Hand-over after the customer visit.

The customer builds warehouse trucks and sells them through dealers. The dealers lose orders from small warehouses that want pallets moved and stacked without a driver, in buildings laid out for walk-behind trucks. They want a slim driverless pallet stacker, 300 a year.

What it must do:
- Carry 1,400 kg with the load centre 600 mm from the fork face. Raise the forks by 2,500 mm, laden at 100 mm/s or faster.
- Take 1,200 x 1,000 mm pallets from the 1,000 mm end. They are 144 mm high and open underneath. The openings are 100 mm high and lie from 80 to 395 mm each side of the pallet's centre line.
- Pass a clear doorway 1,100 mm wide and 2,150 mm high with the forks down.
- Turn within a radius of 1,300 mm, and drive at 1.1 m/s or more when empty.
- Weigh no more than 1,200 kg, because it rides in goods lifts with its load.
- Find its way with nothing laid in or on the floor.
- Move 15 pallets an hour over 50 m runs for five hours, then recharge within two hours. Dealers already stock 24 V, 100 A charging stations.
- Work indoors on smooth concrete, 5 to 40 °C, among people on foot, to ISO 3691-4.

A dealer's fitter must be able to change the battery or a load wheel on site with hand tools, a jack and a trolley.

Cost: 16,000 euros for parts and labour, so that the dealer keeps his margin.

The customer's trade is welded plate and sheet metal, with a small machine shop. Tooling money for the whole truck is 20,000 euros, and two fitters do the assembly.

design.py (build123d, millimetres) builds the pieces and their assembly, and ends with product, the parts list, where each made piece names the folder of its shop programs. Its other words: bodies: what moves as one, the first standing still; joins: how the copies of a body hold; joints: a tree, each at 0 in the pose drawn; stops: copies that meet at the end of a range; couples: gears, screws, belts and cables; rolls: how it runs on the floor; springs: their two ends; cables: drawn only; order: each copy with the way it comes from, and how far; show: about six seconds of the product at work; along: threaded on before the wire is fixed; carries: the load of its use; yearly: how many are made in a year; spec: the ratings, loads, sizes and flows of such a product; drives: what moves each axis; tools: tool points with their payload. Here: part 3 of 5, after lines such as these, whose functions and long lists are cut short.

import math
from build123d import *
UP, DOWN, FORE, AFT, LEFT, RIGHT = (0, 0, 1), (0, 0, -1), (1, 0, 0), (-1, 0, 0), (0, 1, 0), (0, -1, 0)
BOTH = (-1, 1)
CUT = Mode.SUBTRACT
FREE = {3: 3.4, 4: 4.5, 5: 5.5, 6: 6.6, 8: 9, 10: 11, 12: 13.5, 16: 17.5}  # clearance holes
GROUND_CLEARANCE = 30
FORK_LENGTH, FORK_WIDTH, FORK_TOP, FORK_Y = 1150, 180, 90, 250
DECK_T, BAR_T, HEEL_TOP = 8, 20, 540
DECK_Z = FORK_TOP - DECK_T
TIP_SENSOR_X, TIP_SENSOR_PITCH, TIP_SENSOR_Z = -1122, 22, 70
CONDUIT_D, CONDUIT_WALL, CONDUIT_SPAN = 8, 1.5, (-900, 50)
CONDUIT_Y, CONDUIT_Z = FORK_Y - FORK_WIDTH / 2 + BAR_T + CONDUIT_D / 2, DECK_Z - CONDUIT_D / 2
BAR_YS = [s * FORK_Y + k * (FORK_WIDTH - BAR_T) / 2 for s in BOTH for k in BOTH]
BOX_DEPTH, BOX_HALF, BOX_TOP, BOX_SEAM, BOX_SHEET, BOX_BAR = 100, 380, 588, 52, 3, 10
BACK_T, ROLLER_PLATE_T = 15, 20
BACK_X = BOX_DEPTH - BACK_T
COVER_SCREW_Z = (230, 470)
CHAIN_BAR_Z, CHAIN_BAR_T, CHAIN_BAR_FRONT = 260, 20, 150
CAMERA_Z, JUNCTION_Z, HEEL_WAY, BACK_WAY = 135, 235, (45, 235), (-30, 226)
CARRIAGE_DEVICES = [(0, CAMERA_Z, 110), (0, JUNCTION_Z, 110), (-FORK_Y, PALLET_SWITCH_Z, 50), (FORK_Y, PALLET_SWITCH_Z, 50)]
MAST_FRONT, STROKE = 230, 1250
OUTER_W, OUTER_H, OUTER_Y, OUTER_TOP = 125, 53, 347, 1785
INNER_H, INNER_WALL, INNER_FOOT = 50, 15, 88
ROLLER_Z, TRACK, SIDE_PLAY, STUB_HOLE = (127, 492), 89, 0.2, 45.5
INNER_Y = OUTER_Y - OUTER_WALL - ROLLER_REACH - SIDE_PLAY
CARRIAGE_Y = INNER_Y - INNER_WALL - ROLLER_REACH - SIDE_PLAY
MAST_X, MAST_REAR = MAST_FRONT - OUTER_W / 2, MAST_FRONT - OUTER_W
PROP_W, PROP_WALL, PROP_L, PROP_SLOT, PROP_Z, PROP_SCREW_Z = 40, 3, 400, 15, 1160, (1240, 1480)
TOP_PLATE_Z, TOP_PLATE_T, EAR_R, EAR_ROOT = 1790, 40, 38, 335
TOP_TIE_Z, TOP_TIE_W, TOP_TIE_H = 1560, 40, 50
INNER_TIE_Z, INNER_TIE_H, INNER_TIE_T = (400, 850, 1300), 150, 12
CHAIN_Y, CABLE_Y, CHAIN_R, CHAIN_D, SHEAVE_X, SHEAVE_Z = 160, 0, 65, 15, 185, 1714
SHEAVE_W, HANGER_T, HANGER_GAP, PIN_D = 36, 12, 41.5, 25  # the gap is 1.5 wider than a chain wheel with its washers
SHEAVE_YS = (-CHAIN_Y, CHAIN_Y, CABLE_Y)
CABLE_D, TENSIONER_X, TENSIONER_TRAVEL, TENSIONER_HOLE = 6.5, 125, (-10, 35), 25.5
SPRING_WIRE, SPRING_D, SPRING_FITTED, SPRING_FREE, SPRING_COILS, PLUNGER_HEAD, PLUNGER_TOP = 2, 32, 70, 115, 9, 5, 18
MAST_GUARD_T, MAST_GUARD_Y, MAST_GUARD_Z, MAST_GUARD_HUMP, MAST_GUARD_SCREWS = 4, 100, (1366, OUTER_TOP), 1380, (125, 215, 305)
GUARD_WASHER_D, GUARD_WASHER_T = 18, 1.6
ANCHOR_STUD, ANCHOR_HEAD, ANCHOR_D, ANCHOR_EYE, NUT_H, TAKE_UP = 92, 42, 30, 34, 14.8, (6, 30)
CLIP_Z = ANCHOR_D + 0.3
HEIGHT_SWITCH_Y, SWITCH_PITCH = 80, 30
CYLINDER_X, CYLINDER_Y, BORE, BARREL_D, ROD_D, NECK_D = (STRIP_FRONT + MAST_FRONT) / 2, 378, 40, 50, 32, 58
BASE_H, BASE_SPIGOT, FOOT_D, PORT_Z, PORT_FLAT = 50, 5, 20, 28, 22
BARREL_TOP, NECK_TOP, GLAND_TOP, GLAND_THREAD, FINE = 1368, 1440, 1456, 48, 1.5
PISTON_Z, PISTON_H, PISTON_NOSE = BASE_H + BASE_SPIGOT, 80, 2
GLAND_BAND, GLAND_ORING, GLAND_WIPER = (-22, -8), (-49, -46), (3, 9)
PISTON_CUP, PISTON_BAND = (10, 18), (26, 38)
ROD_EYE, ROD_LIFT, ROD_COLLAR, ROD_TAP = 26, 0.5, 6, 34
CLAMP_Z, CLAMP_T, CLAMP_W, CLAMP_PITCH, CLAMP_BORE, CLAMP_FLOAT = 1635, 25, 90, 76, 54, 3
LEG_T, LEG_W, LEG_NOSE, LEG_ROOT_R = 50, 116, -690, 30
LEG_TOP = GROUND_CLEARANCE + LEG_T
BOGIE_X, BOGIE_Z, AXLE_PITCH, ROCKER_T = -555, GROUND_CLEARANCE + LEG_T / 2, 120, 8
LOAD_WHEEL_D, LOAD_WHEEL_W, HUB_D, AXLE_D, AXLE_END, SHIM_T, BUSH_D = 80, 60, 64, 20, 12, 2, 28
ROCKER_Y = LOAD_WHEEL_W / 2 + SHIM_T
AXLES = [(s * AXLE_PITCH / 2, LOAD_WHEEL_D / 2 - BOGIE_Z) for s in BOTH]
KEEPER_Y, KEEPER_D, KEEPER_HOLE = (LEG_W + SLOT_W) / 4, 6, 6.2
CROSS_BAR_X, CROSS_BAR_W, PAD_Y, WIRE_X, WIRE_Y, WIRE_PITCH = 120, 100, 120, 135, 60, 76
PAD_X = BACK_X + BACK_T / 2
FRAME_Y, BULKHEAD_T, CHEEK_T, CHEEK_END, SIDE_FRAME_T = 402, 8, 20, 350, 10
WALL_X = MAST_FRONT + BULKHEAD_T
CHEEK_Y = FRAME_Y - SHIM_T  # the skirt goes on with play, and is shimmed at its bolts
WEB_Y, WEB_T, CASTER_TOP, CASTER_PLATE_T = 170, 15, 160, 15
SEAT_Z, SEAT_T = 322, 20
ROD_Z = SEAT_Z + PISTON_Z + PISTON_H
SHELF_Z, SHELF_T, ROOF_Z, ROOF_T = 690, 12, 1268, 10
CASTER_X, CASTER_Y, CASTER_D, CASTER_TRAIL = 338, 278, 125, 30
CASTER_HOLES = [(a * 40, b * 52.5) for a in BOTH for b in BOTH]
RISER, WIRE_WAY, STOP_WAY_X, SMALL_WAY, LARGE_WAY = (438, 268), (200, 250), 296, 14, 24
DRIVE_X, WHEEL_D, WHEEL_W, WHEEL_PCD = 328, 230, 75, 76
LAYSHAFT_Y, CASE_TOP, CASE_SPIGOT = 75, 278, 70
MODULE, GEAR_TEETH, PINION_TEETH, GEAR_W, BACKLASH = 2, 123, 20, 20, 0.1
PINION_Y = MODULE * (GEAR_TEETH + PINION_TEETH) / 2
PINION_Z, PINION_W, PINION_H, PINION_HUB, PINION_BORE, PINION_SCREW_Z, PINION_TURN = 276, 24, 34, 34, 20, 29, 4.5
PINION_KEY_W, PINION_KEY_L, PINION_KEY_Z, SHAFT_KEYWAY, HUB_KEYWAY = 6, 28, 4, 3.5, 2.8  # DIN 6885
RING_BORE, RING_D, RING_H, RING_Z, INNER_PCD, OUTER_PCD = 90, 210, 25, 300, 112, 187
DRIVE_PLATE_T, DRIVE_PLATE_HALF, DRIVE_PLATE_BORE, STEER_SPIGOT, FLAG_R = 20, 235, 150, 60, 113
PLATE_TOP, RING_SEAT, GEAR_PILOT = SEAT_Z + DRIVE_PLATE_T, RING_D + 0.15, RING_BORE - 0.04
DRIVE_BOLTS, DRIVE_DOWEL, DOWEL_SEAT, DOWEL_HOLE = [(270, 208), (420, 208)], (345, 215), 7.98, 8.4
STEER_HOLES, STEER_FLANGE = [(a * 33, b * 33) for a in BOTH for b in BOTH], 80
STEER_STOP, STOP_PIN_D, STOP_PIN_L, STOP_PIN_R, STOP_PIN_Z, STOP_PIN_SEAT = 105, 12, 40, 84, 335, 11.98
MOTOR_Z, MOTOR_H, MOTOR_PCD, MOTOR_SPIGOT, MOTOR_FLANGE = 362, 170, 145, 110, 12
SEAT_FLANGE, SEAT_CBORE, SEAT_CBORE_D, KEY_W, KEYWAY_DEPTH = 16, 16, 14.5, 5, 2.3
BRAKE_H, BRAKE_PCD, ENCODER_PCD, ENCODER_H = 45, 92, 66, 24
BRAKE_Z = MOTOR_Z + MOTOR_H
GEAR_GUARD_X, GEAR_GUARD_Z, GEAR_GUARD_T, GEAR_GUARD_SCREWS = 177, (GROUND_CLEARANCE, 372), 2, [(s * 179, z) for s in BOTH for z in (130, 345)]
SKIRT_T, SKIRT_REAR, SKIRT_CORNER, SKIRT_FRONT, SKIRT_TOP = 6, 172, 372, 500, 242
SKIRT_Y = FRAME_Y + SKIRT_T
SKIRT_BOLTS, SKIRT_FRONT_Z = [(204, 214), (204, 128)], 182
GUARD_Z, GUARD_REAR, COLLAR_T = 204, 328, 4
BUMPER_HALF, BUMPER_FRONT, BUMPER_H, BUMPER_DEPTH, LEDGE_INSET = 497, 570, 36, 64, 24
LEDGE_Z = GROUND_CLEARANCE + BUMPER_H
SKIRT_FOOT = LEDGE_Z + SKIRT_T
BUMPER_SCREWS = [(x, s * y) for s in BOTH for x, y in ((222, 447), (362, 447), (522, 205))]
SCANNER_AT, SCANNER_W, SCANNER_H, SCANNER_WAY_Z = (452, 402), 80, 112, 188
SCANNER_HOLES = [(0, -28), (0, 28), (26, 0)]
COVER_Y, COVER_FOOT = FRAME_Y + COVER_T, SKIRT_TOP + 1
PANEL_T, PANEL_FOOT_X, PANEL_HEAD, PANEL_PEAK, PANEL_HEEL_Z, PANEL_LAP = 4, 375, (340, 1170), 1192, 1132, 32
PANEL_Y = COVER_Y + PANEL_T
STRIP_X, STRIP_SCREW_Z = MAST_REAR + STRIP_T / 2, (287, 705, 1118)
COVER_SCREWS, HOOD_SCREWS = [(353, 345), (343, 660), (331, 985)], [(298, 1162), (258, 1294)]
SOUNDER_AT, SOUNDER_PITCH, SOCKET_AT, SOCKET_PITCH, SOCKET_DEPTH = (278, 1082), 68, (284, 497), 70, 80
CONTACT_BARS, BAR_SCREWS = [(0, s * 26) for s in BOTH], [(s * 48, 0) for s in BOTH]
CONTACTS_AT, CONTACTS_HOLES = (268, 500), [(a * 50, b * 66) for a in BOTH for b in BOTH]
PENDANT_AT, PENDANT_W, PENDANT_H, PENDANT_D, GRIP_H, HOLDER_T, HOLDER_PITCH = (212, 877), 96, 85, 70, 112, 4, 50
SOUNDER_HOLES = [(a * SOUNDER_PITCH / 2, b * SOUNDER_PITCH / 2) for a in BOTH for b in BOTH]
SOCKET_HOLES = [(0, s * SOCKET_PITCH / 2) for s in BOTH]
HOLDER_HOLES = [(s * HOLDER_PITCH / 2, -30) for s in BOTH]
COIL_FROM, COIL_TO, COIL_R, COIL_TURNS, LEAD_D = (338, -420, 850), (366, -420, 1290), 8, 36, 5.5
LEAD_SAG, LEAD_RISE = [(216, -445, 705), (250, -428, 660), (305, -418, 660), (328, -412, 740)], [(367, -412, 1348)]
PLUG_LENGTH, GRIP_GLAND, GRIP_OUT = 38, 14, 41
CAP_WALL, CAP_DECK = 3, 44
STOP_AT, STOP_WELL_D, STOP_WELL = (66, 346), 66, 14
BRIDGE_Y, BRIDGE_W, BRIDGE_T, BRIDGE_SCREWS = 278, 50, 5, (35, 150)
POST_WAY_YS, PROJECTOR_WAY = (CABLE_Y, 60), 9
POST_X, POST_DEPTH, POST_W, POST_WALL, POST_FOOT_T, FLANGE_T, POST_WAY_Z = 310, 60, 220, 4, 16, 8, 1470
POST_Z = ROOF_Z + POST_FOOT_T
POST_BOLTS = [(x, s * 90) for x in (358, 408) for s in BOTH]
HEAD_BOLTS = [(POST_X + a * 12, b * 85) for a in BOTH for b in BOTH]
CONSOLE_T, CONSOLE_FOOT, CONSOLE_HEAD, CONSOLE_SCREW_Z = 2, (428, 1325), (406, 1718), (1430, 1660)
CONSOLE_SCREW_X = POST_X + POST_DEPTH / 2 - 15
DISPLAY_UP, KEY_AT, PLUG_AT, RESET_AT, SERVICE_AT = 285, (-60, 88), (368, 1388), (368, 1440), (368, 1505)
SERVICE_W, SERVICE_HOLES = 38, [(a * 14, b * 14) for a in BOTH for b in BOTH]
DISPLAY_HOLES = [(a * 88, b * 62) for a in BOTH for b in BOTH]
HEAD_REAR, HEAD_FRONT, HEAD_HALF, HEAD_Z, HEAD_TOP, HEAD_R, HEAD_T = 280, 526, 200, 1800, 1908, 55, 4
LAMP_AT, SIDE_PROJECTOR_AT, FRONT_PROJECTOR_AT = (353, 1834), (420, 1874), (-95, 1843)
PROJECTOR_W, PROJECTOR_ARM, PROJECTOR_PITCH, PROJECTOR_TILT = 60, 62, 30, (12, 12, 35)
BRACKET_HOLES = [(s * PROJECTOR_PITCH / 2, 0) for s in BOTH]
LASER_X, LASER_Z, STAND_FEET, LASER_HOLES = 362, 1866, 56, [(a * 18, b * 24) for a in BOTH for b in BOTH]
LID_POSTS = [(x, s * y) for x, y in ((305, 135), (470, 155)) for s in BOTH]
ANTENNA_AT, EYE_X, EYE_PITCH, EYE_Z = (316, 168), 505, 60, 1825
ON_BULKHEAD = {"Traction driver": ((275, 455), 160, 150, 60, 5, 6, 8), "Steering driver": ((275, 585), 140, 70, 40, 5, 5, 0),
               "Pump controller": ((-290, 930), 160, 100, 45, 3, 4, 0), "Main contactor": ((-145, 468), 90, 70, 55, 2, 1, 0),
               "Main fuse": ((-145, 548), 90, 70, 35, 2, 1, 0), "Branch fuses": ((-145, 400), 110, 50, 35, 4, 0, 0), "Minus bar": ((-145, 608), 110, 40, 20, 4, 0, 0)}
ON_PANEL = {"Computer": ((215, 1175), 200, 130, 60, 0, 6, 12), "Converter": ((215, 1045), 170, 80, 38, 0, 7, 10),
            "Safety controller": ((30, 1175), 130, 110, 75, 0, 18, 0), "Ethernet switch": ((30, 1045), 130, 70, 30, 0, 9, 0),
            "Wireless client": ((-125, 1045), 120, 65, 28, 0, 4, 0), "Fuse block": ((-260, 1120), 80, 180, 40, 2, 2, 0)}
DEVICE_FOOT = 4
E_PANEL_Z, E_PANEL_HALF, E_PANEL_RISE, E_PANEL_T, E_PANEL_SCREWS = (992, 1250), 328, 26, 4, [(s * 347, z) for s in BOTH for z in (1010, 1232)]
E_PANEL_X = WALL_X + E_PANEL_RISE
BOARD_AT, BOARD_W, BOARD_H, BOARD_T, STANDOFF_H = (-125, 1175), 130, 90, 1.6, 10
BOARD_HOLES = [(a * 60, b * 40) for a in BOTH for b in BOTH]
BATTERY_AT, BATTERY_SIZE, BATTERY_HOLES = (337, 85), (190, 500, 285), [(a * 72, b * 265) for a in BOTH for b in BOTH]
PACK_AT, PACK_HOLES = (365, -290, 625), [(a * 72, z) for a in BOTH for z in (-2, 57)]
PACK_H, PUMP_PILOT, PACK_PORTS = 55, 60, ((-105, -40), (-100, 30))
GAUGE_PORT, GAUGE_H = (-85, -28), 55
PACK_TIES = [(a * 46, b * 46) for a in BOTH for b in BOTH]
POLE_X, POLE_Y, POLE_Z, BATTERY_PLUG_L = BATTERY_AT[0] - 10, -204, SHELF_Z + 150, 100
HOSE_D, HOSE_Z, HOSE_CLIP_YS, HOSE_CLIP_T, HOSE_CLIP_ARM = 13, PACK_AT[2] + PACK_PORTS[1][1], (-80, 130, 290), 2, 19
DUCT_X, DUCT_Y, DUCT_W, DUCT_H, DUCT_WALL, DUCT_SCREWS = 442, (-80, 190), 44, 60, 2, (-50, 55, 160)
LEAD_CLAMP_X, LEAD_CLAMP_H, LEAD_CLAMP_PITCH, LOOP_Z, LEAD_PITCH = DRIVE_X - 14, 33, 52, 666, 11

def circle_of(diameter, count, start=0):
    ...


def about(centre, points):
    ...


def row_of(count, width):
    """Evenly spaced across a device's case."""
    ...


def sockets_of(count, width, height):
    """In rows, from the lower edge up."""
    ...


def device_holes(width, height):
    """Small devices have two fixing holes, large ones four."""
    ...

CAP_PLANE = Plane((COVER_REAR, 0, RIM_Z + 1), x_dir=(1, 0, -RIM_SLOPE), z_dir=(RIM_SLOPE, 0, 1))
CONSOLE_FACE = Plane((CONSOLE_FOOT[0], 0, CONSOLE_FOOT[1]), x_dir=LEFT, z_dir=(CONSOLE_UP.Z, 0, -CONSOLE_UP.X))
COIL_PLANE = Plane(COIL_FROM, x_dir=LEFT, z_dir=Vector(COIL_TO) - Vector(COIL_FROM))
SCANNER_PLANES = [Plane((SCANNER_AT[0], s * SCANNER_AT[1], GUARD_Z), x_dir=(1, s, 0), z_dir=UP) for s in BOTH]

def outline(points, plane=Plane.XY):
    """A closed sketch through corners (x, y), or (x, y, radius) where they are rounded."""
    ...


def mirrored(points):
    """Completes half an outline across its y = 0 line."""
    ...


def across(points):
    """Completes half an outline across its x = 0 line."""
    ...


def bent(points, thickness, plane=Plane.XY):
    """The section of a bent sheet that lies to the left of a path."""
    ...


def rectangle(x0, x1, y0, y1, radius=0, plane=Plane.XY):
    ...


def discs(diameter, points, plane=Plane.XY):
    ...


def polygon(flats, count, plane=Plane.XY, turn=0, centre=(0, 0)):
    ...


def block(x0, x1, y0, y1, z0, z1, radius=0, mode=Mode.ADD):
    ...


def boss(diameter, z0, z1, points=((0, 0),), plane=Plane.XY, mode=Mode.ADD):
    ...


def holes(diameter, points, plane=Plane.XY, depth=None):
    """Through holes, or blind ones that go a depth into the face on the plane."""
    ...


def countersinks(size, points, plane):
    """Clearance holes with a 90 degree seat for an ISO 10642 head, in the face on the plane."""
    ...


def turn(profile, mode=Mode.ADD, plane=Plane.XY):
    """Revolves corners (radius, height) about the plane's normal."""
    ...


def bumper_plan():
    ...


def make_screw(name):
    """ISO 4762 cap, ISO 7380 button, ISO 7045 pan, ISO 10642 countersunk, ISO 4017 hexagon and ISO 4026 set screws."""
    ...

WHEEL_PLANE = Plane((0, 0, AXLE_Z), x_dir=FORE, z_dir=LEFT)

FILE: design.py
def make_pump_motor():
    pilot = PUMP_PILOT / 2 - 0.02
    with BuildPart() as part:
        turn([(0, -4), (pilot - 0.6, -4), (pilot, -3.4), (pilot, 0), (54, 0), (57, 7), (57, 188), (55, 190), (0, 190)])
        boss(14, 190, 209, [(0, s * 22) for s in BOTH])
        block(-55, 55, -55, 55, 0, 6, 8)
        holes(FREE[6], PACK_TIES)
    return part.part


def plug_nose(plane, mode=Mode.ADD):
    """The part of the battery's plug that lies in the socket, with the ribs that latch it."""
    extrude(outline(across([(8, 0), (8, 19), (9, 21), (9, 23), (8, 26), (8, 30)]), plane), 28, both=True, mode=mode)


def make_battery():
    """It is drawn out forward by its two handles, onto a trolley."""
    depth, width, height = BATTERY_SIZE
    front, grip = depth / 2, (90, 210)
    with BuildPart() as part:
        block(-front, front, -width / 2, width / 2, 0, height, 6)
        block(12 - front, front - 12, -width / 2 - 28, width / 2 + 28, 0, DEVICE_FOOT, 6)
        block(-front - 1, front + 1, -width / 2 - 1, width / 2 + 1, height - 25, height, 7)
        block(-45, 25, -width / 2 - 52, -width / 2, POLE_Z - SHELF_Z, POLE_Z - SHELF_Z + 75, 4)
        plug_nose(Plane((POLE_X - BATTERY_AT[0], POLE_Y - BATTERY_AT[1], POLE_Z - SHELF_Z), x_dir=LEFT, z_dir=FORE), CUT)
        for s in BOTH:
            path = [(front, grip[0]), (front + 36, grip[0], 14), (front + 36, grip[1], 14), (front, grip[1])]
            extrude(bent(path, 8, Plane.XZ.offset(s * 120)), 8, both=True)
        holes(FREE[8], BATTERY_HOLES)
    return part.part


def make_battery_plug():
    """Pulled down out of the battery's socket, it leaves the whole truck dead."""
    with BuildPart() as part:
        block(-35, 35, -13, 13, -BATTERY_PLUG_L, 0, 4)
        block(-38, 38, -13, 13, -BATTERY_PLUG_L, 14 - BATTERY_PLUG_L, 4)
        plug_nose(Plane.YZ)
    return part.part


def make_lead_clamp():
    """Split block that holds the leads of the motor, its brake and its encoder over the steering axis; its halves are drawn as one"""
    under = SHELF_Z - SHELF_T
    with BuildPart() as part:
        block(-10, 10, -LEAD_CLAMP_PITCH / 2 - 8, LEAD_CLAMP_PITCH / 2 + 8, -LEAD_CLAMP_H, 0, 3)
        holes(9, [(k * LEAD_PITCH, LOOP_Z - under) for k in (-1, 0, 1)], Plane.YZ)
        holes(5, [(s * LEAD_PITCH / 2, LOOP_Z - LEAD_PITCH - under) for s in BOTH], Plane.YZ)
        holes(FREE[6], [(0, s * LEAD_CLAMP_PITCH / 2) for s in BOTH])
    return part.part


def make_cable_duct():
    """Its lid is drawn as one with it, and holed for the driver"""
    half, t, points = DUCT_W / 2, DUCT_WALL, [(0, y) for y in DUCT_SCREWS]
    with BuildPart() as part:
        block(-half, half, *DUCT_Y, -DUCT_H, 0)
        block(t - half, half - t, *DUCT_Y, t - DUCT_H, -t, mode=CUT)
        holes(FREE[5], points)
        boss(14, -DUCT_H, t - DUCT_H, points, mode=CUT)
    return part.part


def make_hose_clip():
    r, t = HOSE_D / 2, HOSE_CLIP_T
    with BuildPart() as part:
        boss(2 * (r + t), -7.5, 7.5, [(0, r + t)], Plane.YZ)
        block(-7.5, 7.5, -HOSE_CLIP_ARM - 8, 0, 0, t)
        holes(HOSE_D, [(0, r + t)], Plane.YZ)
        holes(FREE[6], [(0, -HOSE_CLIP_ARM)])
    return part.part


# ---- Bought electrics, with z pointing away from the wall that carries them

def make_device(screw, width, height, depth, studs, plugs, fins):
    """A unit on a fixing flange, with its power studs above and its sockets below."""
    half = width / 2 - 15
    with BuildPart() as part:
        block(-width / 2, width / 2, -height / 2, height / 2, 0, DEVICE_FOOT, 4)
        block(-half, half, 2 - height / 2, height / 2 - 2, 0, depth, 4)
        for x in row_of(fins, width):
            block(x - 3, x + 3, 32 - height / 2, height / 2, depth - 8, depth, mode=CUT)
        if studs:
            boss(14, depth, depth + 12, [(x, height / 2 - 16) for x in row_of(studs, width)])
        for x, y in sockets_of(plugs, width, height):
            block(x - 7, x + 7, y - 7, y + 7, depth, depth + 8)
        holes(FREE[screw], device_holes(width, height))
    return part.part


def make_wire_encoder():
    with BuildPart() as part:
        block(-26, 26, -WIRE_PITCH / 2 - 8, WIRE_PITCH / 2 + 8, 0, DEVICE_FOOT, 4)
        extrude(rectangle(-26, 26, 0, 78, 8, Plane.XZ), 29, both=True)
        boss(14, 78, 92)
        holes(FREE[5], [(0, s * WIRE_PITCH / 2) for s in BOTH])
    return part.part


def make_wire_end():
    with BuildPart() as part:
        boss(6, 0, 10)
        extrude(polygon(10, 6), -14)
    return part.part


def make_height_switch():
    with BuildPart() as part:
        block(-TOP_TIE_W / 2, 12, -22, 22, 0, 12, 2)
        holes(FREE[4], [(0, s * SWITCH_PITCH / 2) for s in BOTH])
    return part.part


def make_tip_sensor():
    with BuildPart() as part:
        block(-14, 14, -16, 16, -20, 0, 3)
        boss(8, -21, -14, [(0, TIP_SENSOR_Z - DECK_Z)], Plane.YZ)
        holes(4, [(0, s * TIP_SENSOR_PITCH / 2) for s in BOTH], Plane.XY, 10)
    return part.part


def carriage_flange(pitch, height):
    block(-pitch / 2 - 7, pitch / 2 + 7, -height / 2, height / 2, 0, DEVICE_FOOT, 4)
    holes(FREE[5], [(s * pitch / 2, 0) for s in BOTH])


def make_pallet_camera():
    with BuildPart() as part:
        carriage_flange(CARRIAGE_DEVICES[0][2], 44)
        block(-46, 46, -22, 22, 0, BACK_X - 5, 6)
        block(-40, 40, -14, 14, 0, BACK_X - 2, 5)
    return part.part


def make_junction_box():
    with BuildPart() as part:
        carriage_flange(CARRIAGE_DEVICES[1][2], 60)
        block(-46, 46, -30, 30, 0, 56, 5)
    return part.part


def make_pallet_switch():
    with BuildPart() as part:
        carriage_flange(CARRIAGE_DEVICES[2][2], 30)
        block(-16, 16, -15, 15, 0, 60, 3)
        boss(18, 60, BACK_X - 1)
    return part.part


# ---- Bought fittings of the outside

def make_bumper():
    """A rubber sensing edge on its own carrier."""
    with BuildPart() as part:
        extrude(bent(bumper_plan(), BUMPER_DEPTH), BUMPER_H)
        outward = lambda face: face.normal_at().dot(Vector(face.center().X - SKIRT_REAR, face.center().Y)) > 1
        fillet([edge for face in part.faces() if outward(face) for edge in face.edges() if abs((edge % 0).Z) < 0.5], 12)
        extrude(bent(bumper_plan(), 1.5, Plane.XY.offset(BUMPER_H / 2 - 1)), 2, mode=CUT)
        holes(6, BUMPER_SCREWS, Plane.XY.offset(BUMPER_H), 14)
    return part.part


def make_scanner():
    """It hangs upside down, so that its field lies just over the bumper."""
    half = SCANNER_W / 2
    with BuildPart() as part:
        extrude(outline(mirrored([(-half, half, 5), (half, half, 22)])), -64)
        turn([(0, -SCANNER_H), (30, -SCANNER_H, 3), (30, 8 - SCANNER_H), (28, 8 - SCANNER_H), (37, -68), (37, -64), (0, -64)])
        block(half - 2, half + 2, -15, 15, -52, -22)
        boss(12, -half - 6, -half, [(0, SCANNER_WAY_Z - GUARD_Z)], Plane.YZ)
        holes(5, SCANNER_HOLES, Plane.XY, 10)
    return part.part


def make_sounder():
    with BuildPart() as part:
        block(-44, 44, -44, 44, 0, DEVICE_FOOT, 7)
        boss(56, -36, 0)
        for radius in (8, 16, 24):
            turn([(radius - 2, 2), (radius + 2, 2), (radius + 2, DEVICE_FOOT), (radius - 2, DEVICE_FOOT)], CUT)
        holes(FREE[4], SOUNDER_HOLES)
    return part.part


def make_charging_socket():
    """An SB175 housing on a flange; its leads leave at the back."""
    with BuildPart() as part:
        block(-22, 22, -42, 42, 0, DEVICE_FOOT, 4)
        block(-16, 16, -27, 27, -SOCKET_DEPTH, 0, 3)
        for s in BOTH:
            block(-11, 11, s * 12 - 10, s * 12 + 10, -22, DEVICE_FOOT, 2, CUT)
        holes(FREE[4], SOCKET_HOLES)
    return part.part


def make_contact_block():
    with BuildPart() as part:
        block(-60, 60, -74, 74, 0, DEVICE_FOOT, 6)
        block(-78, 78, -54, 54, 0, 52, 8)
        holes(FREE[4], CONTACTS_HOLES)
        holes(5, [p for bar in CONTACT_BARS for p in about(bar, BAR_SCREWS)], Plane.XY.offset(52), 12)
    return part.part


def make_contact_bar():
    with BuildPart() as part:
        block(-62, 62, -11, 11, 0, 6, 4)
        countersinks(5, BAR_SCREWS, Plane.XY.offset(6))
    return part.part


def make_pendant():
    with BuildPart() as part:
        extrude(rectangle(-PENDANT_W / 2, PENDANT_W / 2, 0, PENDANT_H, 6), PENDANT_D)
        chamfer(part.faces().sort_by(Axis.Z)[-1].edges(), 2)
    return part.part


def make_pendant_grip():
    with BuildPart() as part:
        loft([rectangle(-22, 22, -17, 17, 10, Plane.XZ), rectangle(-17, 17, -14, 14, 10, Plane.XZ.offset(GRIP_H))])
        boss(14, GRIP_H, GRIP_H + GRIP_GLAND, plane=Plane.XZ)
    return part.part


def make_knob(diameter, height):
    with BuildPart() as part:
        turn([(0, 0), (diameter / 2 - 2, 0), (diameter / 2 - 2, height / 2), (diameter / 2, height / 2), (diameter / 2, height, 2), (0, height)])
    return part.part


def make_pendant_key():
    with BuildPart() as part:
        block(-10, 10, -10, 10, 0, 6, 3)
        chamfer(part.faces().sort_by(Axis.Z)[-1].edges(), 1)
    return part.part


def make_service_socket():
    """A square flange with a capped network socket."""
    half = SERVICE_W / 2
    with BuildPart() as part:
        block(-half, half, -half, half, 0, 3, 4)
        turn([(0, -24), (10.5, -24), (10.5, 0), (12, 0), (12, 10, 2), (0, 10)])
        holes(FREE[3], SERVICE_HOLES)
    return part.part


def make_coiled_lead():
    """It hangs in a loop from the pendant's grip, and rises in its coil to the plug."""
    pitch = math.dist(COIL_FROM, COIL_TO) / COIL_TURNS
    grip = (PENDANT_AT[0], -PANEL_Y - HOLDER_T - 1 - GRIP_OUT, PENDANT_AT[1] - GRIP_H - GRIP_GLAND)
    plug = (PLUG_AT[0], -POST_W / 2 - CONSOLE_T - PLUG_LENGTH, PLUG_AT[1])
    ends = [COIL_PLANE.from_local_coords((COIL_R, 0, z)) for z in (0, pitch * COIL_TURNS)]
    tails = [[grip, Vector(grip) - (0, 0, 20), *LEAD_SAG, ends[0]], [plug, Vector(plug) - (0, 70, 0), *LEAD_RISE, ends[1]]]
    section = lambda path: discs(LEAD_D, [(0, 0)], Plane(path @ 0, z_dir=path % 0))
    with BuildPart() as part:
        with BuildLine():
            coil = Helix(pitch, pitch, COIL_R)
        one_turn = sweep(section(coil), coil, is_frenet=True, mode=Mode.PRIVATE)
        with Locations(COIL_PLANE), Locations(*[(0, 0, k * pitch) for k in range(COIL_TURNS)]):
            add(one_turn, clean=False)
        for corners, end in zip(tails, ends):
            with BuildLine() as tail:
                FilletPolyline(*corners, radius=25)
            sweep(section(tail.wire()), tail.wire(), clean=False)
            add(Pos(end) * Sphere(LEAD_D / 2 + 0.8, mode=Mode.PRIVATE), clean=False)
    return part.part


def panel_device(front):
    """Its M22 x 1.5 neck goes through a 22 mm hole; front is its outline outside the panel."""
    turn([(0, -30), (10, -30), (10, -12), (11, -12), (11, 0), *front])


def make_stop_button():
    with BuildPart() as part:
        panel_device([(16, 0), (16, 5), (10, 5), (10, 9), (20, 9), (20, 15, 3), (12, 19), (0, 20)])
    return part.part


def make_reset_button():
    with BuildPart() as part:
        panel_device([(15, 0), (15, 8, 2), (11, 8), (11, 11, 1), (0, 11)])
    return part.part


def make_key_switch():
    with BuildPart() as part:
        panel_device([(15, 0), (15, 8, 2), (0, 8)])
        extrude(outline(across([(4, 7), (4, 14), (11, 18), (11, 34, 6)]), Plane.XZ), 1.2, both=True)
    return part.part


def make_pendant_plug():
    with BuildPart() as part:
        panel_device([(17, 0), (17, 18, 2), (12, 20), (9, PLUG_LENGTH), (0, PLUG_LENGTH)])
    return part.part


def make_amber_lamp():
    with BuildPart() as part:
        panel_device([(27, 0), (27, 10), (25, 10), (25, 50, 23), (0, 50)])
    return part.part


def make_display():
    with BuildPart() as part:
        block(-97, 97, -71, 71, 0, 6, 6)
        block(-78, 78, -52, 52, -28, 0, 4)
        block(-77, 77, -46, 46, 5, 6, mode=CUT)
        holes(FREE[4], DISPLAY_HOLES)
    return part.part


def make_projector():
    half = PROJECTOR_W / 2
    with BuildPart() as part:
        extrude(rectangle(-half, half, -21, 21, 10, Plane.XZ.offset(-26)), 50)
        for x in (-18, -6, 6, 18):
            block(x - 2, x + 2, 22, 26, -21, 21, mode=CUT)
        for plane in (Plane.YZ, Plane.ZY):
            holes(5, [(0, 0)], plane.offset(half), 10)
    return part.part


def make_projector_lens():
    with BuildPart() as part:
        extrude(rectangle(-26, 26, -17, 17, 12, Plane.XZ.offset(24)), 6)
        fillet(part.faces().sort_by(Axis.Y)[0].edges(), 4)
    return part.part


def make_navigation_laser():
    with BuildPart() as part:
        block(-32, 32, -32, 32, 0, 30, 6)
        turn([(0, 30), (32, 30), (32, 42), (26, 42), (26, 66, 23), (0, 66)])
        holes(3, LASER_HOLES, Plane.XY.offset(8), 8)
    return part.part


def make_obstacle_camera():
    with BuildPart() as part:
        block(-15, 16, -45, 45, 0, 38, 4)
        extrude(rectangle(-38, 38, EYE_Z - HEAD_Z - HEAD_T - 9, EYE_Z - HEAD_Z - HEAD_T + 9, 4, Plane.YZ), 17.5)
        holes(4, [(0, s * EYE_PITCH / 2) for s in BOTH], Plane.XY.offset(10), 10)
    return part.part


def make_antenna():
    with BuildPart() as part:
        turn([(0, -200), (8, -200, 6), (9, -16), (11, -16), (11, 0), (4, 0), (4, 12), (0, 12)])
    return part.part


# ---- Where the copies stand

def spot(point, way=UP, x_dir=None):
    """A place whose z points a given way."""
    return Plane(point, x_dir=x_dir, z_dir=way).location


def level(z, thickness):
    """A flat plate on the left, and the same one turned over on the right."""
    return [Pos(0, 0, z + thickness) * Rot(180, 0, 0), Pos(0, 0, z)]


def upright(y, thickness, x=0, z=0):
    """A plate that stands fore and aft, with its middle at y."""
    return Plane.XZ.location * Pos(x, z, -y - thickness / 2)


def athwart(x, y=0, z=0):
    return Plane.YZ.location * Pos(y, z, x)


def facing(x, y, z):
    """On both sides: the left copy is the right one turned about the vertical."""
    return [Pos(x, -y, z), Pos(x, y, z) * Rot(0, 0, 180)]


def outward(x, y, z):
    """On both sides, with z pointing away from the centre line and y up."""
    return [spot((x, s * y, z), (0, s, 0), (-s, 0, 0)) for s in BOTH]


def on(places, points=((0, 0),), z=0, turned=False):
    places = places if isinstance(places, list) else [places]
    return [at * Pos(x, y, z) * Rot(180 * turned, 0, 0) for at in places for x, y in points]


HERE = Location()
DRIVE = Pos(DRIVE_X, 0, 0)
WHEEL = DRIVE * WHEEL_PLANE.location
STEER = Pos(DRIVE_X, PINION_Y, PLATE_TOP)
PINION = Pos(DRIVE_X, PINION_Y, PINION_Z) * Rot(0, 0, PINION_TURN)
CYLINDERS = [Pos(CYLINDER_X, s * CYLINDER_Y, SEAT_Z) for s in BOTH]
GLANDS = on(CYLINDERS, z=NECK_TOP)
BOGIES = [spot((BOGIE_X, s * FORK_Y, BOGIE_Z), RIGHT, FORE) for s in BOTH]
LOAD_WHEELS = on(BOGIES, AXLES)
CASTERS = [Pos(CASTER_X, s * CASTER_Y, 0) for s in BOTH]
SHEAVES = [spot((SHEAVE_X, y, SHEAVE_Z), RIGHT if y < 0 else LEFT) for y in SHEAVE_YS]

ROLLERS = [at for y in (INNER_Y, CARRIAGE_Y) for z in ROLLER_Z for at in outward(MAST_X, y, z)]
ANCHOR_BARS = [(SHEAVE_X + CHAIN_R, TOP_TIE_Z, TOP_TIE_H), (SHEAVE_X - CHAIN_R, CHAIN_BAR_Z, CHAIN_BAR_T)]
ANCHORS = [Pos(x, s * CHAIN_Y, z + t + NUT_H + spare) for (x, z, t), spare in zip(ANCHOR_BARS, TAKE_UP) for s in BOTH]
ANCHOR_PINS = [at * spot((0, -ANCHOR_D / 2, ANCHOR_EYE), LEFT, DOWN) for at in ANCHORS]
TENSIONER = Pos(TENSIONER_X, CABLE_Y, CHAIN_BAR_Z)
ON_CARRIAGE = [spot((BACK_X, y, z), AFT, LEFT) for y, z, _ in CARRIAGE_DEVICES]
RIGHT_SIDE, LEFT_SIDE = (lambda at, k=k: outward(at[0], PANEL_Y, at[1])[k] for k in (0, 1))
HOLDER = RIGHT_SIDE(PENDANT_AT)
PENDANT = HOLDER * Pos(0, 0, HOLDER_T + 1)
PENDANT_KEYS = [(a * 19, PENDANT_H / 2 + 4 + b * 17) for b in (1, -1) for a in BOTH]
CAP, FACE = CAP_PLANE.location, CONSOLE_FACE.location
STOPS = on(CAP, [(STOP_AT[0], s * STOP_AT[1]) for s in BOTH], CAP_DECK - STOP_WELL)
PLUG, RESET, SERVICE = (outward(x, POST_W / 2 + CONSOLE_T, z)[0] for x, z in (PLUG_AT, RESET_AT, SERVICE_AT))
KEY = FACE * Pos(*KEY_AT, 0)
LAMPS = outward(LAMP_AT[0], HEAD_HALF, LAMP_AT[1])
BRACKETS = outward(SIDE_PROJECTOR_AT[0], HEAD_HALF, SIDE_PROJECTOR_AT[1]) + [athwart(HEAD_FRONT, *FRONT_PROJECTOR_AT)]
PROJECTORS = [at * Pos(0, 0, PROJECTOR_ARM) * Rot(-tilt, 0, 0) for at, tilt in zip(BRACKETS, PROJECTOR_TILT)]
FLOOR_Z = HEAD_Z + HEAD_T
SCANNER_STANDOFF = (sum(SCANNER_AT) - SKIRT_CORNER - SKIRT_Y) / math.sqrt(2)
PACK, BATTERY = Pos(*PACK_AT), Pos(*BATTERY_AT, SHELF_Z)
BOARD = athwart(E_PANEL_X - E_PANEL_T + STANDOFF_H, *BOARD_AT)
DEVICES = {name: athwart(x, *centre) for x, table in ((WALL_X, ON_BULKHEAD), (E_PANEL_X, ON_PANEL)) for name, (centre, *_) in table.items()}

PLACES = {
    "Leg": level(GROUND_CLEARANCE, LEG_T),
    "Cross bar": [Pos(CROSS_BAR_X, 0, GROUND_CLEARANCE)],
    "Outer upright": facing(MAST_X, OUTER_Y, LEG_TOP),
    "Mast strip": facing(STRIP_X, COVER_Y, LEG_TOP),
    "Fork prop": [Pos(STRIP_X, COVER_Y + PROP_W / 2, PROP_Z)],
    "Top tie": [Pos(SHEAVE_X + CHAIN_R, 0, TOP_TIE_Z)],
    "Bulkhead": [athwart(MAST_FRONT)],
    "Cheek": [upright(s * (CHEEK_Y - CHEEK_T / 2), CHEEK_T) for s in BOTH],
    "Web": [upright(s * (WEB_Y + WEB_T / 2), WEB_T) for s in BOTH],
    "Caster plate": level(CASTER_TOP, CASTER_PLATE_T),
    "Side deck": level(SEAT_Z - SEAT_T, SEAT_T),
    "Cylinder seat": [Pos(CYLINDER_X, s * CYLINDER_Y, SEAT_Z - SEAT_T) * Rot(0, 0, 90 - 90 * s) for s in BOTH],
    "Side frame": [upright(s * (FRAME_Y - SIDE_FRAME_T / 2), SIDE_FRAME_T) for s in BOTH],
    "Battery shelf": [Pos(0, 0, SHELF_Z - SHELF_T)],
    "Roof": [Pos(0, 0, ROOF_Z - ROOF_T)],
    "Cap bridge": [Pos(0, s * BRIDGE_Y, 0) for s in BOTH],
    "Inner upright": facing(MAST_X, INNER_Y, INNER_FOOT),
    "Inner tie": [athwart(MAST_X + TRACK / 2, 0, z) for z in INNER_TIE_Z],
    "Top plate": [Pos(0, 0, TOP_PLATE_Z)],
    "Hanger": [upright(y + s * (HANGER_GAP + HANGER_T) / 2, HANGER_T, SHEAVE_X, SHEAVE_Z) for y in SHEAVE_YS for s in BOTH],
    "Chain wheel": SHEAVES[:2],
    "Cable sheave": SHEAVES[2:],
    "Sheave pin": on(SHEAVES, z=-HANGER_GAP / 2 - HANGER_T),
    "Circlip": on(SHEAVES, z=HANGER_GAP / 2 + HANGER_T + 0.25) + on(CYLINDERS, z=TOP_PLATE_Z + TOP_PLATE_T + ROD_LIFT - SEAT_Z) + on(TENSIONER, z=CHAIN_BAR_T - TENSIONER_TRAVEL[0]),
    "Cable plunger": [TENSIONER],
    "Tensioner spring": on(TENSIONER, z=-SPRING_FITTED),
    "Guard washer": on(athwart(SHEAVE_X + CHAIN_R + TOP_TIE_W / 2), [(s * y, TOP_TIE_Z + TOP_TIE_H / 2) for y in MAST_GUARD_SCREWS for s in BOTH], MAST_GUARD_T),
    "Right guard": [HERE],
    "Left guard": [HERE],
    "Chain bearing inner": [at * Pos(0, 0, z) for at in SHEAVES[:2] for z in (1, -SHEAVE_W / 2)],
    "Chain bearing outer": [at * Pos(0, 0, z) for at in SHEAVES[:2] for z in (1, -SHEAVE_W / 2)],
    "Chain wheel shim": [at * Pos(0, 0, z) for at in SHEAVES[:2] for z in (SHEAVE_W / 2, -SHEAVE_W / 2 - SHIM_T)] + on(SHEAVES[:2], z=-SHIM_T / 2),
    "Chain anchor": ANCHORS,
    "Anchor pin": ANCHOR_PINS,
    "Anchor clip": on(ANCHOR_PINS, z=CLIP_Z + 0.02),
    "Cable gland": [Pos(SHEAVE_X + CHAIN_R, CABLE_Y, TOP_TIE_Z + TOP_TIE_H), *on(TENSIONER, z=CHAIN_BAR_T + PLUNGER_TOP)],
    "Anchor nut": [Pos(x, s * CHAIN_Y, height) for x, z, t in ANCHOR_BARS for height in (z + t, z - NUT_H) for s in BOTH],
    "Roller stub": ROLLERS,
    "Roller ring": ROLLERS,
    "Rubber pad": [Pos(PAD_X, s * PAD_Y, LEG_TOP) for s in BOTH],
    "Cylinder base": CYLINDERS,
    "Cylinder barrel": on(CYLINDERS, z=BASE_H),
    "Cylinder neck": on(CYLINDERS, z=BARREL_TOP),
    "Gland": GLANDS,
    "Gland band": on(GLANDS, z=GLAND_BAND[0]),
    "Gland ring": on(GLANDS, z=sum(GLAND_ORING) / 2),
    "Wiper": on(GLANDS, z=GLAND_WIPER[0]),
    "Piston": on(CYLINDERS, z=PISTON_Z),
    "Piston seal": on(CYLINDERS, z=PISTON_Z + PISTON_CUP[0] + 0.5),
    "Piston band": on(CYLINDERS, z=PISTON_Z + PISTON_BAND[0]),
    "Piston rod": on(CYLINDERS, z=ROD_Z - SEAT_Z),
    "Rod end": on(CYLINDERS, z=TOP_PLATE_Z - ROD_COLLAR - SEAT_Z),
    "Cylinder clamp": [at * Pos(0, 0, CLAMP_Z - SEAT_Z) * Rot(0, 0, 90 + 90 * s * k) for k in (1, -1) for s, at in zip(BOTH, CYLINDERS)],
    "Clamp liner": on(CYLINDERS, z=CLAMP_Z - SEAT_Z),
    "Port fitting": [athwart(CYLINDER_X + PORT_FLAT, s * CYLINDER_Y, SEAT_Z + PORT_Z) for s in BOTH],
    "Fork deck": [Pos(0, s * FORK_Y, DECK_Z) for s in BOTH],
    "Fork tip": [Pos(0, s * FORK_Y, DECK_Z) for s in BOTH],
    "Fork bar": [upright(y, BAR_T) for y in BAR_YS],
    "Fork nose": [Pos(0, s * FORK_Y, GROUND_CLEARANCE) for s in BOTH],
    "Fork conduit": [athwart(CONDUIT_SPAN[0], s * CONDUIT_Y, CONDUIT_Z) for s in BOTH],
    "Back plate": [athwart(BACK_X)],
    "Box end": [upright(s * (BOX_HALF - BOX_BAR / 2), BOX_BAR) for s in BOTH],
    "Box top": [Pos(0, 0, BOX_TOP - BOX_BAR)],
    "Roller plate": [upright(s * (CARRIAGE_Y - ROLLER_PLATE_T / 2), ROLLER_PLATE_T) for s in BOTH],
    "Chain bar": [Pos(0, 0, CHAIN_BAR_Z)],
    "Carriage cover": [HERE],
    "Tip sensor": [Pos(TIP_SENSOR_X, s * FORK_Y, DECK_Z) for s in BOTH],
    "Pallet camera": ON_CARRIAGE[:1],
    "Junction box": ON_CARRIAGE[1:2],
    "Pallet switch": ON_CARRIAGE[2:],
    "Wire encoder": [Pos(WIRE_X, WIRE_Y, LEG_TOP)],
    "Wire end": [Pos(WIRE_X, WIRE_Y, CHAIN_BAR_Z)],
    "Height switch": [Pos(SHEAVE_X + CHAIN_R, HEIGHT_SWITCH_Y, TOP_TIE_Z + TOP_TIE_H)],
    "Wheel hub": LOAD_WHEELS,
    "Wheel tyre": LOAD_WHEELS,
    "Wheel axle": LOAD_WHEELS,
    "Wheel bearing inner": [at * Pos(0, 0, z) for at in LOAD_WHEELS for z in (LOAD_WHEEL_W / 2 - 14, -LOAD_WHEEL_W / 2)],
    "Wheel bearing outer": [at * Pos(0, 0, z) for at in LOAD_WHEELS for z in (LOAD_WHEEL_W / 2 - 14, -LOAD_WHEEL_W / 2)],
    "Wheel shim": [at * Pos(0, 0, z) for at in LOAD_WHEELS for z in (LOAD_WHEEL_W / 2, -ROCKER_Y)],
    "Rocker": [at * Rot(0, turned, 0) * Pos(0, 0, ROCKER_Y) for at in BOGIES for turned in (0, 180)],
    "Rocker bush": [at * Rot(turned, 0, 0) * Pos(0, 0, ROCKER_Y + ROCKER_T) for at in BOGIES for turned in (0, 180)],
    "Bogie pin": [spot((BOGIE_X, s * FORK_Y, BOGIE_Z), (0, s, 0), FORE) for s in BOTH],
    "Keeper pin": [Pos(BOGIE_X, s * (FORK_Y + KEEPER_Y), GROUND_CLEARANCE) for s in BOTH],
    "Caster top": CASTERS,
    "Caster fork": CASTERS,
    "Caster wheel": [at * spot((-CASTER_TRAIL, 0, CASTER_D / 2), LEFT) for at in CASTERS],
    "Drive plate": on(DRIVE, z=SEAT_Z),
    "Drive dowel": [Pos(DRIVE_DOWEL[0], s * DRIVE_DOWEL[1], SEAT_Z - SEAT_T) for s in BOTH],
    "Slewing inner": on(DRIVE, z=RING_Z),
    "Slewing outer": on(DRIVE, z=RING_Z),
    "Steering gear": on(DRIVE, z=CASE_TOP),
    "Motor seat": on(DRIVE, z=RING_Z + RING_H),
    "Stop pin": [spot((DRIVE_X, -STOP_PIN_R, STOP_PIN_Z), LEFT)],
    "Reducer case": [DRIVE],
    "Reducer input": [DRIVE],
    "Reducer layshaft": on(DRIVE, [(0, LAYSHAFT_Y)]),
    "Reducer output": [WHEEL],
    "Reducer bearing": on(WHEEL, z=50) + on(WHEEL, z=98),
    "Reducer seal": on(WHEEL, z=42.5),
    "Drive wheel": [WHEEL],
    "Drive tyre": [WHEEL],
    "Traction stator": on(DRIVE, z=MOTOR_Z),
    "Traction rotor": on(DRIVE, z=MOTOR_Z),
    "Brake body": on(DRIVE, z=BRAKE_Z),
    "Brake disc": on(DRIVE, z=BRAKE_Z),
    "Encoder head": on(DRIVE, z=BRAKE_Z + BRAKE_H),
    "Encoder magnet": on(DRIVE, z=BRAKE_Z + BRAKE_H + 1),
    "Steering gearbox": [STEER],
    "Steering shaft": [STEER * Rot(0, 0, PINION_TURN)],
    "Steering stator": [STEER],
    "Steering rotor": [STEER],
    "Steering pinion": [PINION],
    "Pinion key": on(PINION, z=PINION_KEY_Z),
    "Zero switch": on(DRIVE, [(FLAG_R + 2, 0)], PLATE_TOP),
    "Switch nut": on(DRIVE, [(FLAG_R + 2, 0)], PLATE_TOP),
    "Gear guard": [HERE],
    "Pump manifold": [PACK],
    "Oil tank": [PACK],
    "Tank seal": on(PACK, z=-14.5),
    "Tank band": [PACK],
    "Pump motor": on(PACK, z=PACK_H),
    "Pressure sensor": on(PACK, [GAUGE_PORT], PACK_H),
    "Hose clip": [athwart(WALL_X, y, HOSE_Z) for y in HOSE_CLIP_YS],
    "Lead clamp": [Pos(LEAD_CLAMP_X, 0, SHELF_Z - SHELF_T)],
    "Cable duct": [Pos(DUCT_X, 0, SHELF_Z - SHELF_T)],
    "Battery": [BATTERY],
    "Battery plug": [Pos(POLE_X, POLE_Y, POLE_Z)],
    **{name: [at] for name, at in DEVICES.items()},
    "Electrical panel": [athwart(WALL_X)],
    "Board standoff": on(BOARD, BOARD_HOLES, -STANDOFF_H),
    "Output board": [BOARD],
    "Skirt": [HERE],
    "Skirt shim": [spot((x, s * CHEEK_Y, z), (0, s, 0), FORE) for x, z in SKIRT_BOLTS for s in BOTH],
    "Bumper ledge": [Pos(0, 0, LEDGE_Z)],
    "Guard plate": [Pos(0, 0, GUARD_Z)],
    "Collar": [Pos(0, 0, GUARD_Z + SKIRT_T)],
    "Bumper": [Pos(0, 0, GROUND_CLEARANCE)],
    "Scanner": [plane.location for plane in SCANNER_PLANES],
    "Skirt grommet": [plane.location * athwart(-SCANNER_STANDOFF, 0, SCANNER_WAY_Z - GUARD_Z) for plane in SCANNER_PLANES],
    "Wall grommet": [athwart(WALL_X, *WIRE_WAY)],
    "Deck grommet": [Pos(RISER[0], s * RISER[1], SEAT_Z) for s in BOTH] + [spot((HEEL_WAY[0], s * (FORK_Y - FORK_WIDTH / 2), HEEL_WAY[1]), (0, -s, 0)) for s in BOTH],
    "Roof grommet": [Pos(STOP_WAY_X, s * STOP_AT[1], ROOF_Z) for s in BOTH],
    "Front cover": [HERE],
    "Hood": [HERE],
    "Right panel": [upright(PANEL_T / 2 - PANEL_Y, PANEL_T)],
    "Left panel": [upright(PANEL_Y - PANEL_T / 2, PANEL_T)],
    "Sounder": [RIGHT_SIDE(SOUNDER_AT)],
    "Charging socket": [RIGHT_SIDE(SOCKET_AT)],
    "Contact block": [LEFT_SIDE(CONTACTS_AT)],
    "Contact bar": on(LEFT_SIDE(CONTACTS_AT), CONTACT_BARS, 52),
    "Pendant holder": [HOLDER],
    "Pendant": [PENDANT],
    "Pendant grip": on(PENDANT, z=GRIP_OUT),
    "Pendant stop": on(PENDANT, PENDANT_KEYS[:1], PENDANT_D),
    "Pendant key": on(PENDANT, PENDANT_KEYS[1:], PENDANT_D),
    "Coiled lead": [HERE],
    "Cap": [CAP],
    "Stop button": STOPS,
    "Post": [Pos(POST_X, 0, POST_Z)],
    "Post foot": [Pos(0, 0, ROOF_Z)],
    "Post top": [Pos(0, 0, HEAD_Z - FLANGE_T)],
    "Cap filler": [HERE],
    "Post grommet": [spot((POST_X - POST_DEPTH / 2, y, POST_WAY_Z), AFT) for y in POST_WAY_YS],
    "Console": [HERE],
    "Display": on(FACE, [(0, DISPLAY_UP)]),
    "Display nut": on(FACE, about((0, DISPLAY_UP), DISPLAY_HOLES), -CONSOLE_T, True),
    "Key switch": [KEY],
    "Reset button": [RESET],
    "Pendant plug": [PLUG],
    "Service socket": [SERVICE],
    "Head floor": [Pos(0, 0, HEAD_Z)],
    "Head wall": [HERE],
    "Head lid": [Pos(0, 0, HEAD_TOP - HEAD_T)],
    "Lid post": on(HERE, LID_POSTS, FLOOR_Z),
    "Laser stand": [Pos(LASER_X, 0, FLOOR_Z)],
    "Navigation laser": [Pos(LASER_X, 0, LASER_Z)],
    "Obstacle camera": [Pos(EYE_X, 0, FLOOR_Z)],
    "Antenna": [Pos(ANTENNA_AT[0], s * ANTENNA_AT[1], HEAD_Z) for s in BOTH],
    "Antenna nut": [Pos(ANTENNA_AT[0], s * ANTENNA_AT[1], FLOOR_Z) for s in BOTH],
    "Amber lamp": LAMPS,
    "Projector bracket": BRACKETS,
    "Head grommet": on(BRACKETS, z=HEAD_T),
    "Projector": PROJECTORS,
    "Projector lens": PROJECTORS,
    "Panel nut": on(STOPS, z=-CAP_WALL, turned=True) + on([KEY, RESET, PLUG], z=-CONSOLE_T, turned=True) + on(LAMPS, z=-HEAD_T, turned=True),
}


def device_screws(table):
    return [at for name, (_, w, h, *_) in table.items() for at in on(DEVICES[name], device_holes(w, h), DEVICE_FOOT)]


def side_screws(points, y):
    return [at for x, z in points for at in outward(x, y, z)]


# Each set of screws: its size, and where the heads bear. Class 8.8 or better, and set with medium threadlocker, as are the pistons, rod ends and glands.
SCREWS = {
    "casters": ("ISO4017 M10x20", on(CASTERS, CASTER_HOLES, CASTER_TOP - 6, True)),
    "wheel": ("ISO4017 M10x25", on(WHEEL, circle_of(WHEEL_PCD, 5), 4, True)),
    "drive plate": ("ISO4017 M12x35", on(HERE, [(x, s * y) for x, y in DRIVE_BOLTS for s in BOTH], PLATE_TOP)),
    "slewing ring": ("ISO4762 M8x30", on(DRIVE, circle_of(OUTER_PCD, 8, 22.5), PLATE_TOP)),
    "motor seat": ("ISO4762 M8x80", on(DRIVE, circle_of(INNER_PCD, 6), MOTOR_Z - SEAT_CBORE)),
    "traction motor": ("ISO4762 M8x25", on(DRIVE, circle_of(MOTOR_PCD, 4, 45), MOTOR_Z + MOTOR_FLANGE)),
    "brake": ("ISO4762 M5x55", on(DRIVE, circle_of(BRAKE_PCD, 3, 60), BRAKE_Z + BRAKE_H)),
    "encoder": ("ISO4762 M4x12", on(DRIVE, circle_of(ENCODER_PCD, 2, 90), BRAKE_Z + BRAKE_H + 4)),
    "flag": ("ISO4762 M5x10", on(DRIVE, [(FLAG_R, 0)], CASE_TOP + GEAR_W)),
    "gear guard": ("ISO7380 M6x10", [spot((MAST_FRONT - GEAR_GUARD_T, y, z), AFT) for y, z in GEAR_GUARD_SCREWS]),
    "steering motor": ("ISO4762 M6x20", on(STEER, STEER_HOLES, 10)),
    "pinion": ("ISO4026 M4x5", [PINION * athwart(PINION_BORE / 2 - SHAFT_KEYWAY + PINION_KEY_W + 5, 0, PINION_SCREW_Z)]),
    "axles": ("ISO10642 M8x20", on(PLACES["Rocker"], AXLES, ROCKER_T)),
    "mast guards": ("ISO7380 M6x16", on(PLACES["Guard washer"], z=GUARD_WASHER_T)),
    "clamps": ("ISO4762 M6x70", side_screws([(CYLINDER_X + s * CLAMP_PITCH / 2, CLAMP_Z + CLAMP_T / 2) for s in BOTH], 2 * CYLINDER_Y - OUTER_Y)),
    "wire encoder": ("ISO4762 M5x10", on(PLACES["Wire encoder"], [(0, s * WIRE_PITCH / 2) for s in BOTH], DEVICE_FOOT)),
    "height switch": ("ISO4762 M4x20", on(PLACES["Height switch"], [(0, s * SWITCH_PITCH / 2) for s in BOTH], 12)),
    "tip sensors": ("ISO10642 M4x16", on(PLACES["Tip sensor"], [(0, s * TIP_SENSOR_PITCH / 2) for s in BOTH], DECK_T)),
    "carriage devices": ("ISO4762 M5x10", [at * Pos(s * pitch / 2, 0, DEVICE_FOOT) for at, (_, _, pitch) in zip(ON_CARRIAGE, CARRIAGE_DEVICES) for s in BOTH]),
    "carriage cover": ("ISO7380 M5x12", [spot((0, y, z), AFT) for y in (BAR_YS[0], BAR_YS[-1]) for z in COVER_SCREW_Z]),
    "power pack": ("ISO4762 M8x20", on(athwart(WALL_X, *PACK_AT[1:]), PACK_HOLES, 12)),
    "pump motor": ("ISO4762 M6x20", on(PLACES["Pump motor"], PACK_TIES, 6)),
    "hose clips": ("ISO7380 M6x10", on(PLACES["Hose clip"], [(0, -HOSE_CLIP_ARM)], HOSE_CLIP_T)),
    "lead clamp": ("ISO4762 M6x40", on(PLACES["Lead clamp"], [(0, s * LEAD_CLAMP_PITCH / 2) for s in BOTH], -LEAD_CLAMP_H, True)),
    "duct": ("ISO7380 M5x10", on(PLACES["Cable duct"], [(0, y) for y in DUCT_SCREWS], -DUCT_WALL, True)),
    "drivers": ("ISO4762 M5x10", device_screws(ON_BULKHEAD)),
    "battery": ("ISO4762 M8x16", on(BATTERY, BATTERY_HOLES, DEVICE_FOOT)),
    "controls": ("ISO7380 M4x8", device_screws(ON_PANEL)),
    "board": ("ISO7045 M3x6", on(BOARD, BOARD_HOLES, BOARD_T)),
    "electrical panel": ("ISO4762 M6x10", on(athwart(WALL_X), E_PANEL_SCREWS, E_PANEL_T)),
    "bumper": ("ISO7380 M6x16", on(HERE, BUMPER_SCREWS, SKIRT_FOOT)),
    "scanners": ("ISO7380 M5x12", on(PLACES["Scanner"], SCANNER_HOLES, SKIRT_T)),
    "skirt sides": ("ISO7380 M10x25", side_screws(SKIRT_BOLTS, SKIRT_Y)),
    "skirt front": ("ISO7380 M8x20", [athwart(SKIRT_FRONT, s * (WEB_Y + WEB_T / 2), SKIRT_FRONT_Z) for s in BOTH]),
    "hood": ("ISO7380 M6x12", side_screws(HOOD_SCREWS[1:], COVER_Y)),
    "side panels": ("ISO7380 M6x12", side_screws([(STRIP_X, z) for z in STRIP_SCREW_Z] + COVER_SCREWS + HOOD_SCREWS[:1], PANEL_Y)),
    "right fittings": ("ISO7380 M4x8", on(PLACES["Sounder"], SOUNDER_HOLES, DEVICE_FOOT) + on(PLACES["Charging socket"], SOCKET_HOLES, DEVICE_FOOT)),
    "holder": ("ISO7380 M4x8", on(HOLDER, HOLDER_HOLES, HOLDER_T)),
    "contacts": ("ISO7380 M4x8", on(PLACES["Contact block"], CONTACTS_HOLES, DEVICE_FOOT)),
    "contact bars": ("ISO10642 M5x16", on(PLACES["Contact bar"], BAR_SCREWS, 6)),
    "cap": ("ISO7380 M5x10", on(CAP, [(x, s * BRIDGE_Y) for x in BRIDGE_SCREWS for s in BOTH], CAP_DECK)),
    "post": ("ISO4762 M8x25", on(HERE, POST_BOLTS, POST_Z)),
    "display": ("ISO7380 M4x12", on(PLACES["Display"], DISPLAY_HOLES, 6)),
    "service socket": ("ISO7045 M3x6", on(SERVICE, SERVICE_HOLES, 3)),
    "console": ("ISO7380 M4x6", side_screws([(CONSOLE_SCREW_X, z) for z in CONSOLE_SCREW_Z], POST_W / 2 + CONSOLE_T)),
    "head": ("ISO4762 M6x10", on(HERE, HEAD_BOLTS, FLOOR_Z)),
    "laser": ("ISO7045 M3x8", on(PLACES["Navigation laser"], LASER_HOLES, -HEAD_T, True)),
    "laser stand": ("ISO7380 M4x8", on(PLACES["Laser stand"], [(a * 14, b * STAND_FEET) for a in BOTH for b in BOTH], HEAD_T)),
    "obstacle camera": ("ISO7380 M4x10", on(PLACES["Obstacle camera"], [(0, s * EYE_PITCH / 2) for s in BOTH], -HEAD_T, True)),
    "brackets": ("ISO7380 M4x8", on(BRACKETS, BRACKET_HOLES, HEAD_T)),
    "projectors": ("ISO7380 M5x10", [at * spot((s * (PROJECTOR_W / 2 + HEAD_T), 0, PROJECTOR_ARM), (s, 0, 0)) for at in BRACKETS for s in BOTH]),
    "lid": ("ISO7380 M4x10", on(HERE, LID_POSTS, HEAD_TOP)),
    "fork prop": ("ISO4762 M6x10", [outward(STRIP_X, COVER_Y + PROP_WALL, z)[1] for z in PROP_SCREW_Z]),
}
HEADS = {"ISO4762": "Cap screw", "ISO7380": "Button screw", "ISO7045": "Pan screw", "ISO10642": "Countersunk screw", "ISO4017": "Hexagon bolt", "ISO4026": "Set screw"}


def screw_name(size):
    return f"{HEADS[size.split()[0]]} {size.split()[1]}"


SCREW_COPIES = {}
for use, (size, places) in SCREWS.items():
    before = PLACES.setdefault(screw_name(size), [])
    SCREW_COPIES[use] = [f"{screw_name(size)}-{len(before) + k + 1}" for k in range(len(places))]
    before.extend(places)


def copies(name, piece):
    return [at * piece for at in PLACES[name]]


def screws(size):
    return copies(screw_name(size), make_screw(size))


# ---- The product

def every(*names):
    return [f"{name}-{k + 1}" for name in names for k in range(len(PLACES[name]))]


def some(name, *numbers):
    return [f"{name}-{k}" for k in numbers]


def fixings(*uses):
    return [copy for use in uses for copy in SCREW_COPIES[use]]


def put(names, way, travel=60, **more):
    return {"put": [names] if isinstance(names, str) else names, "from": list(way), "travel": travel, **more}


def first(*names):
    return {"put": list(names)}
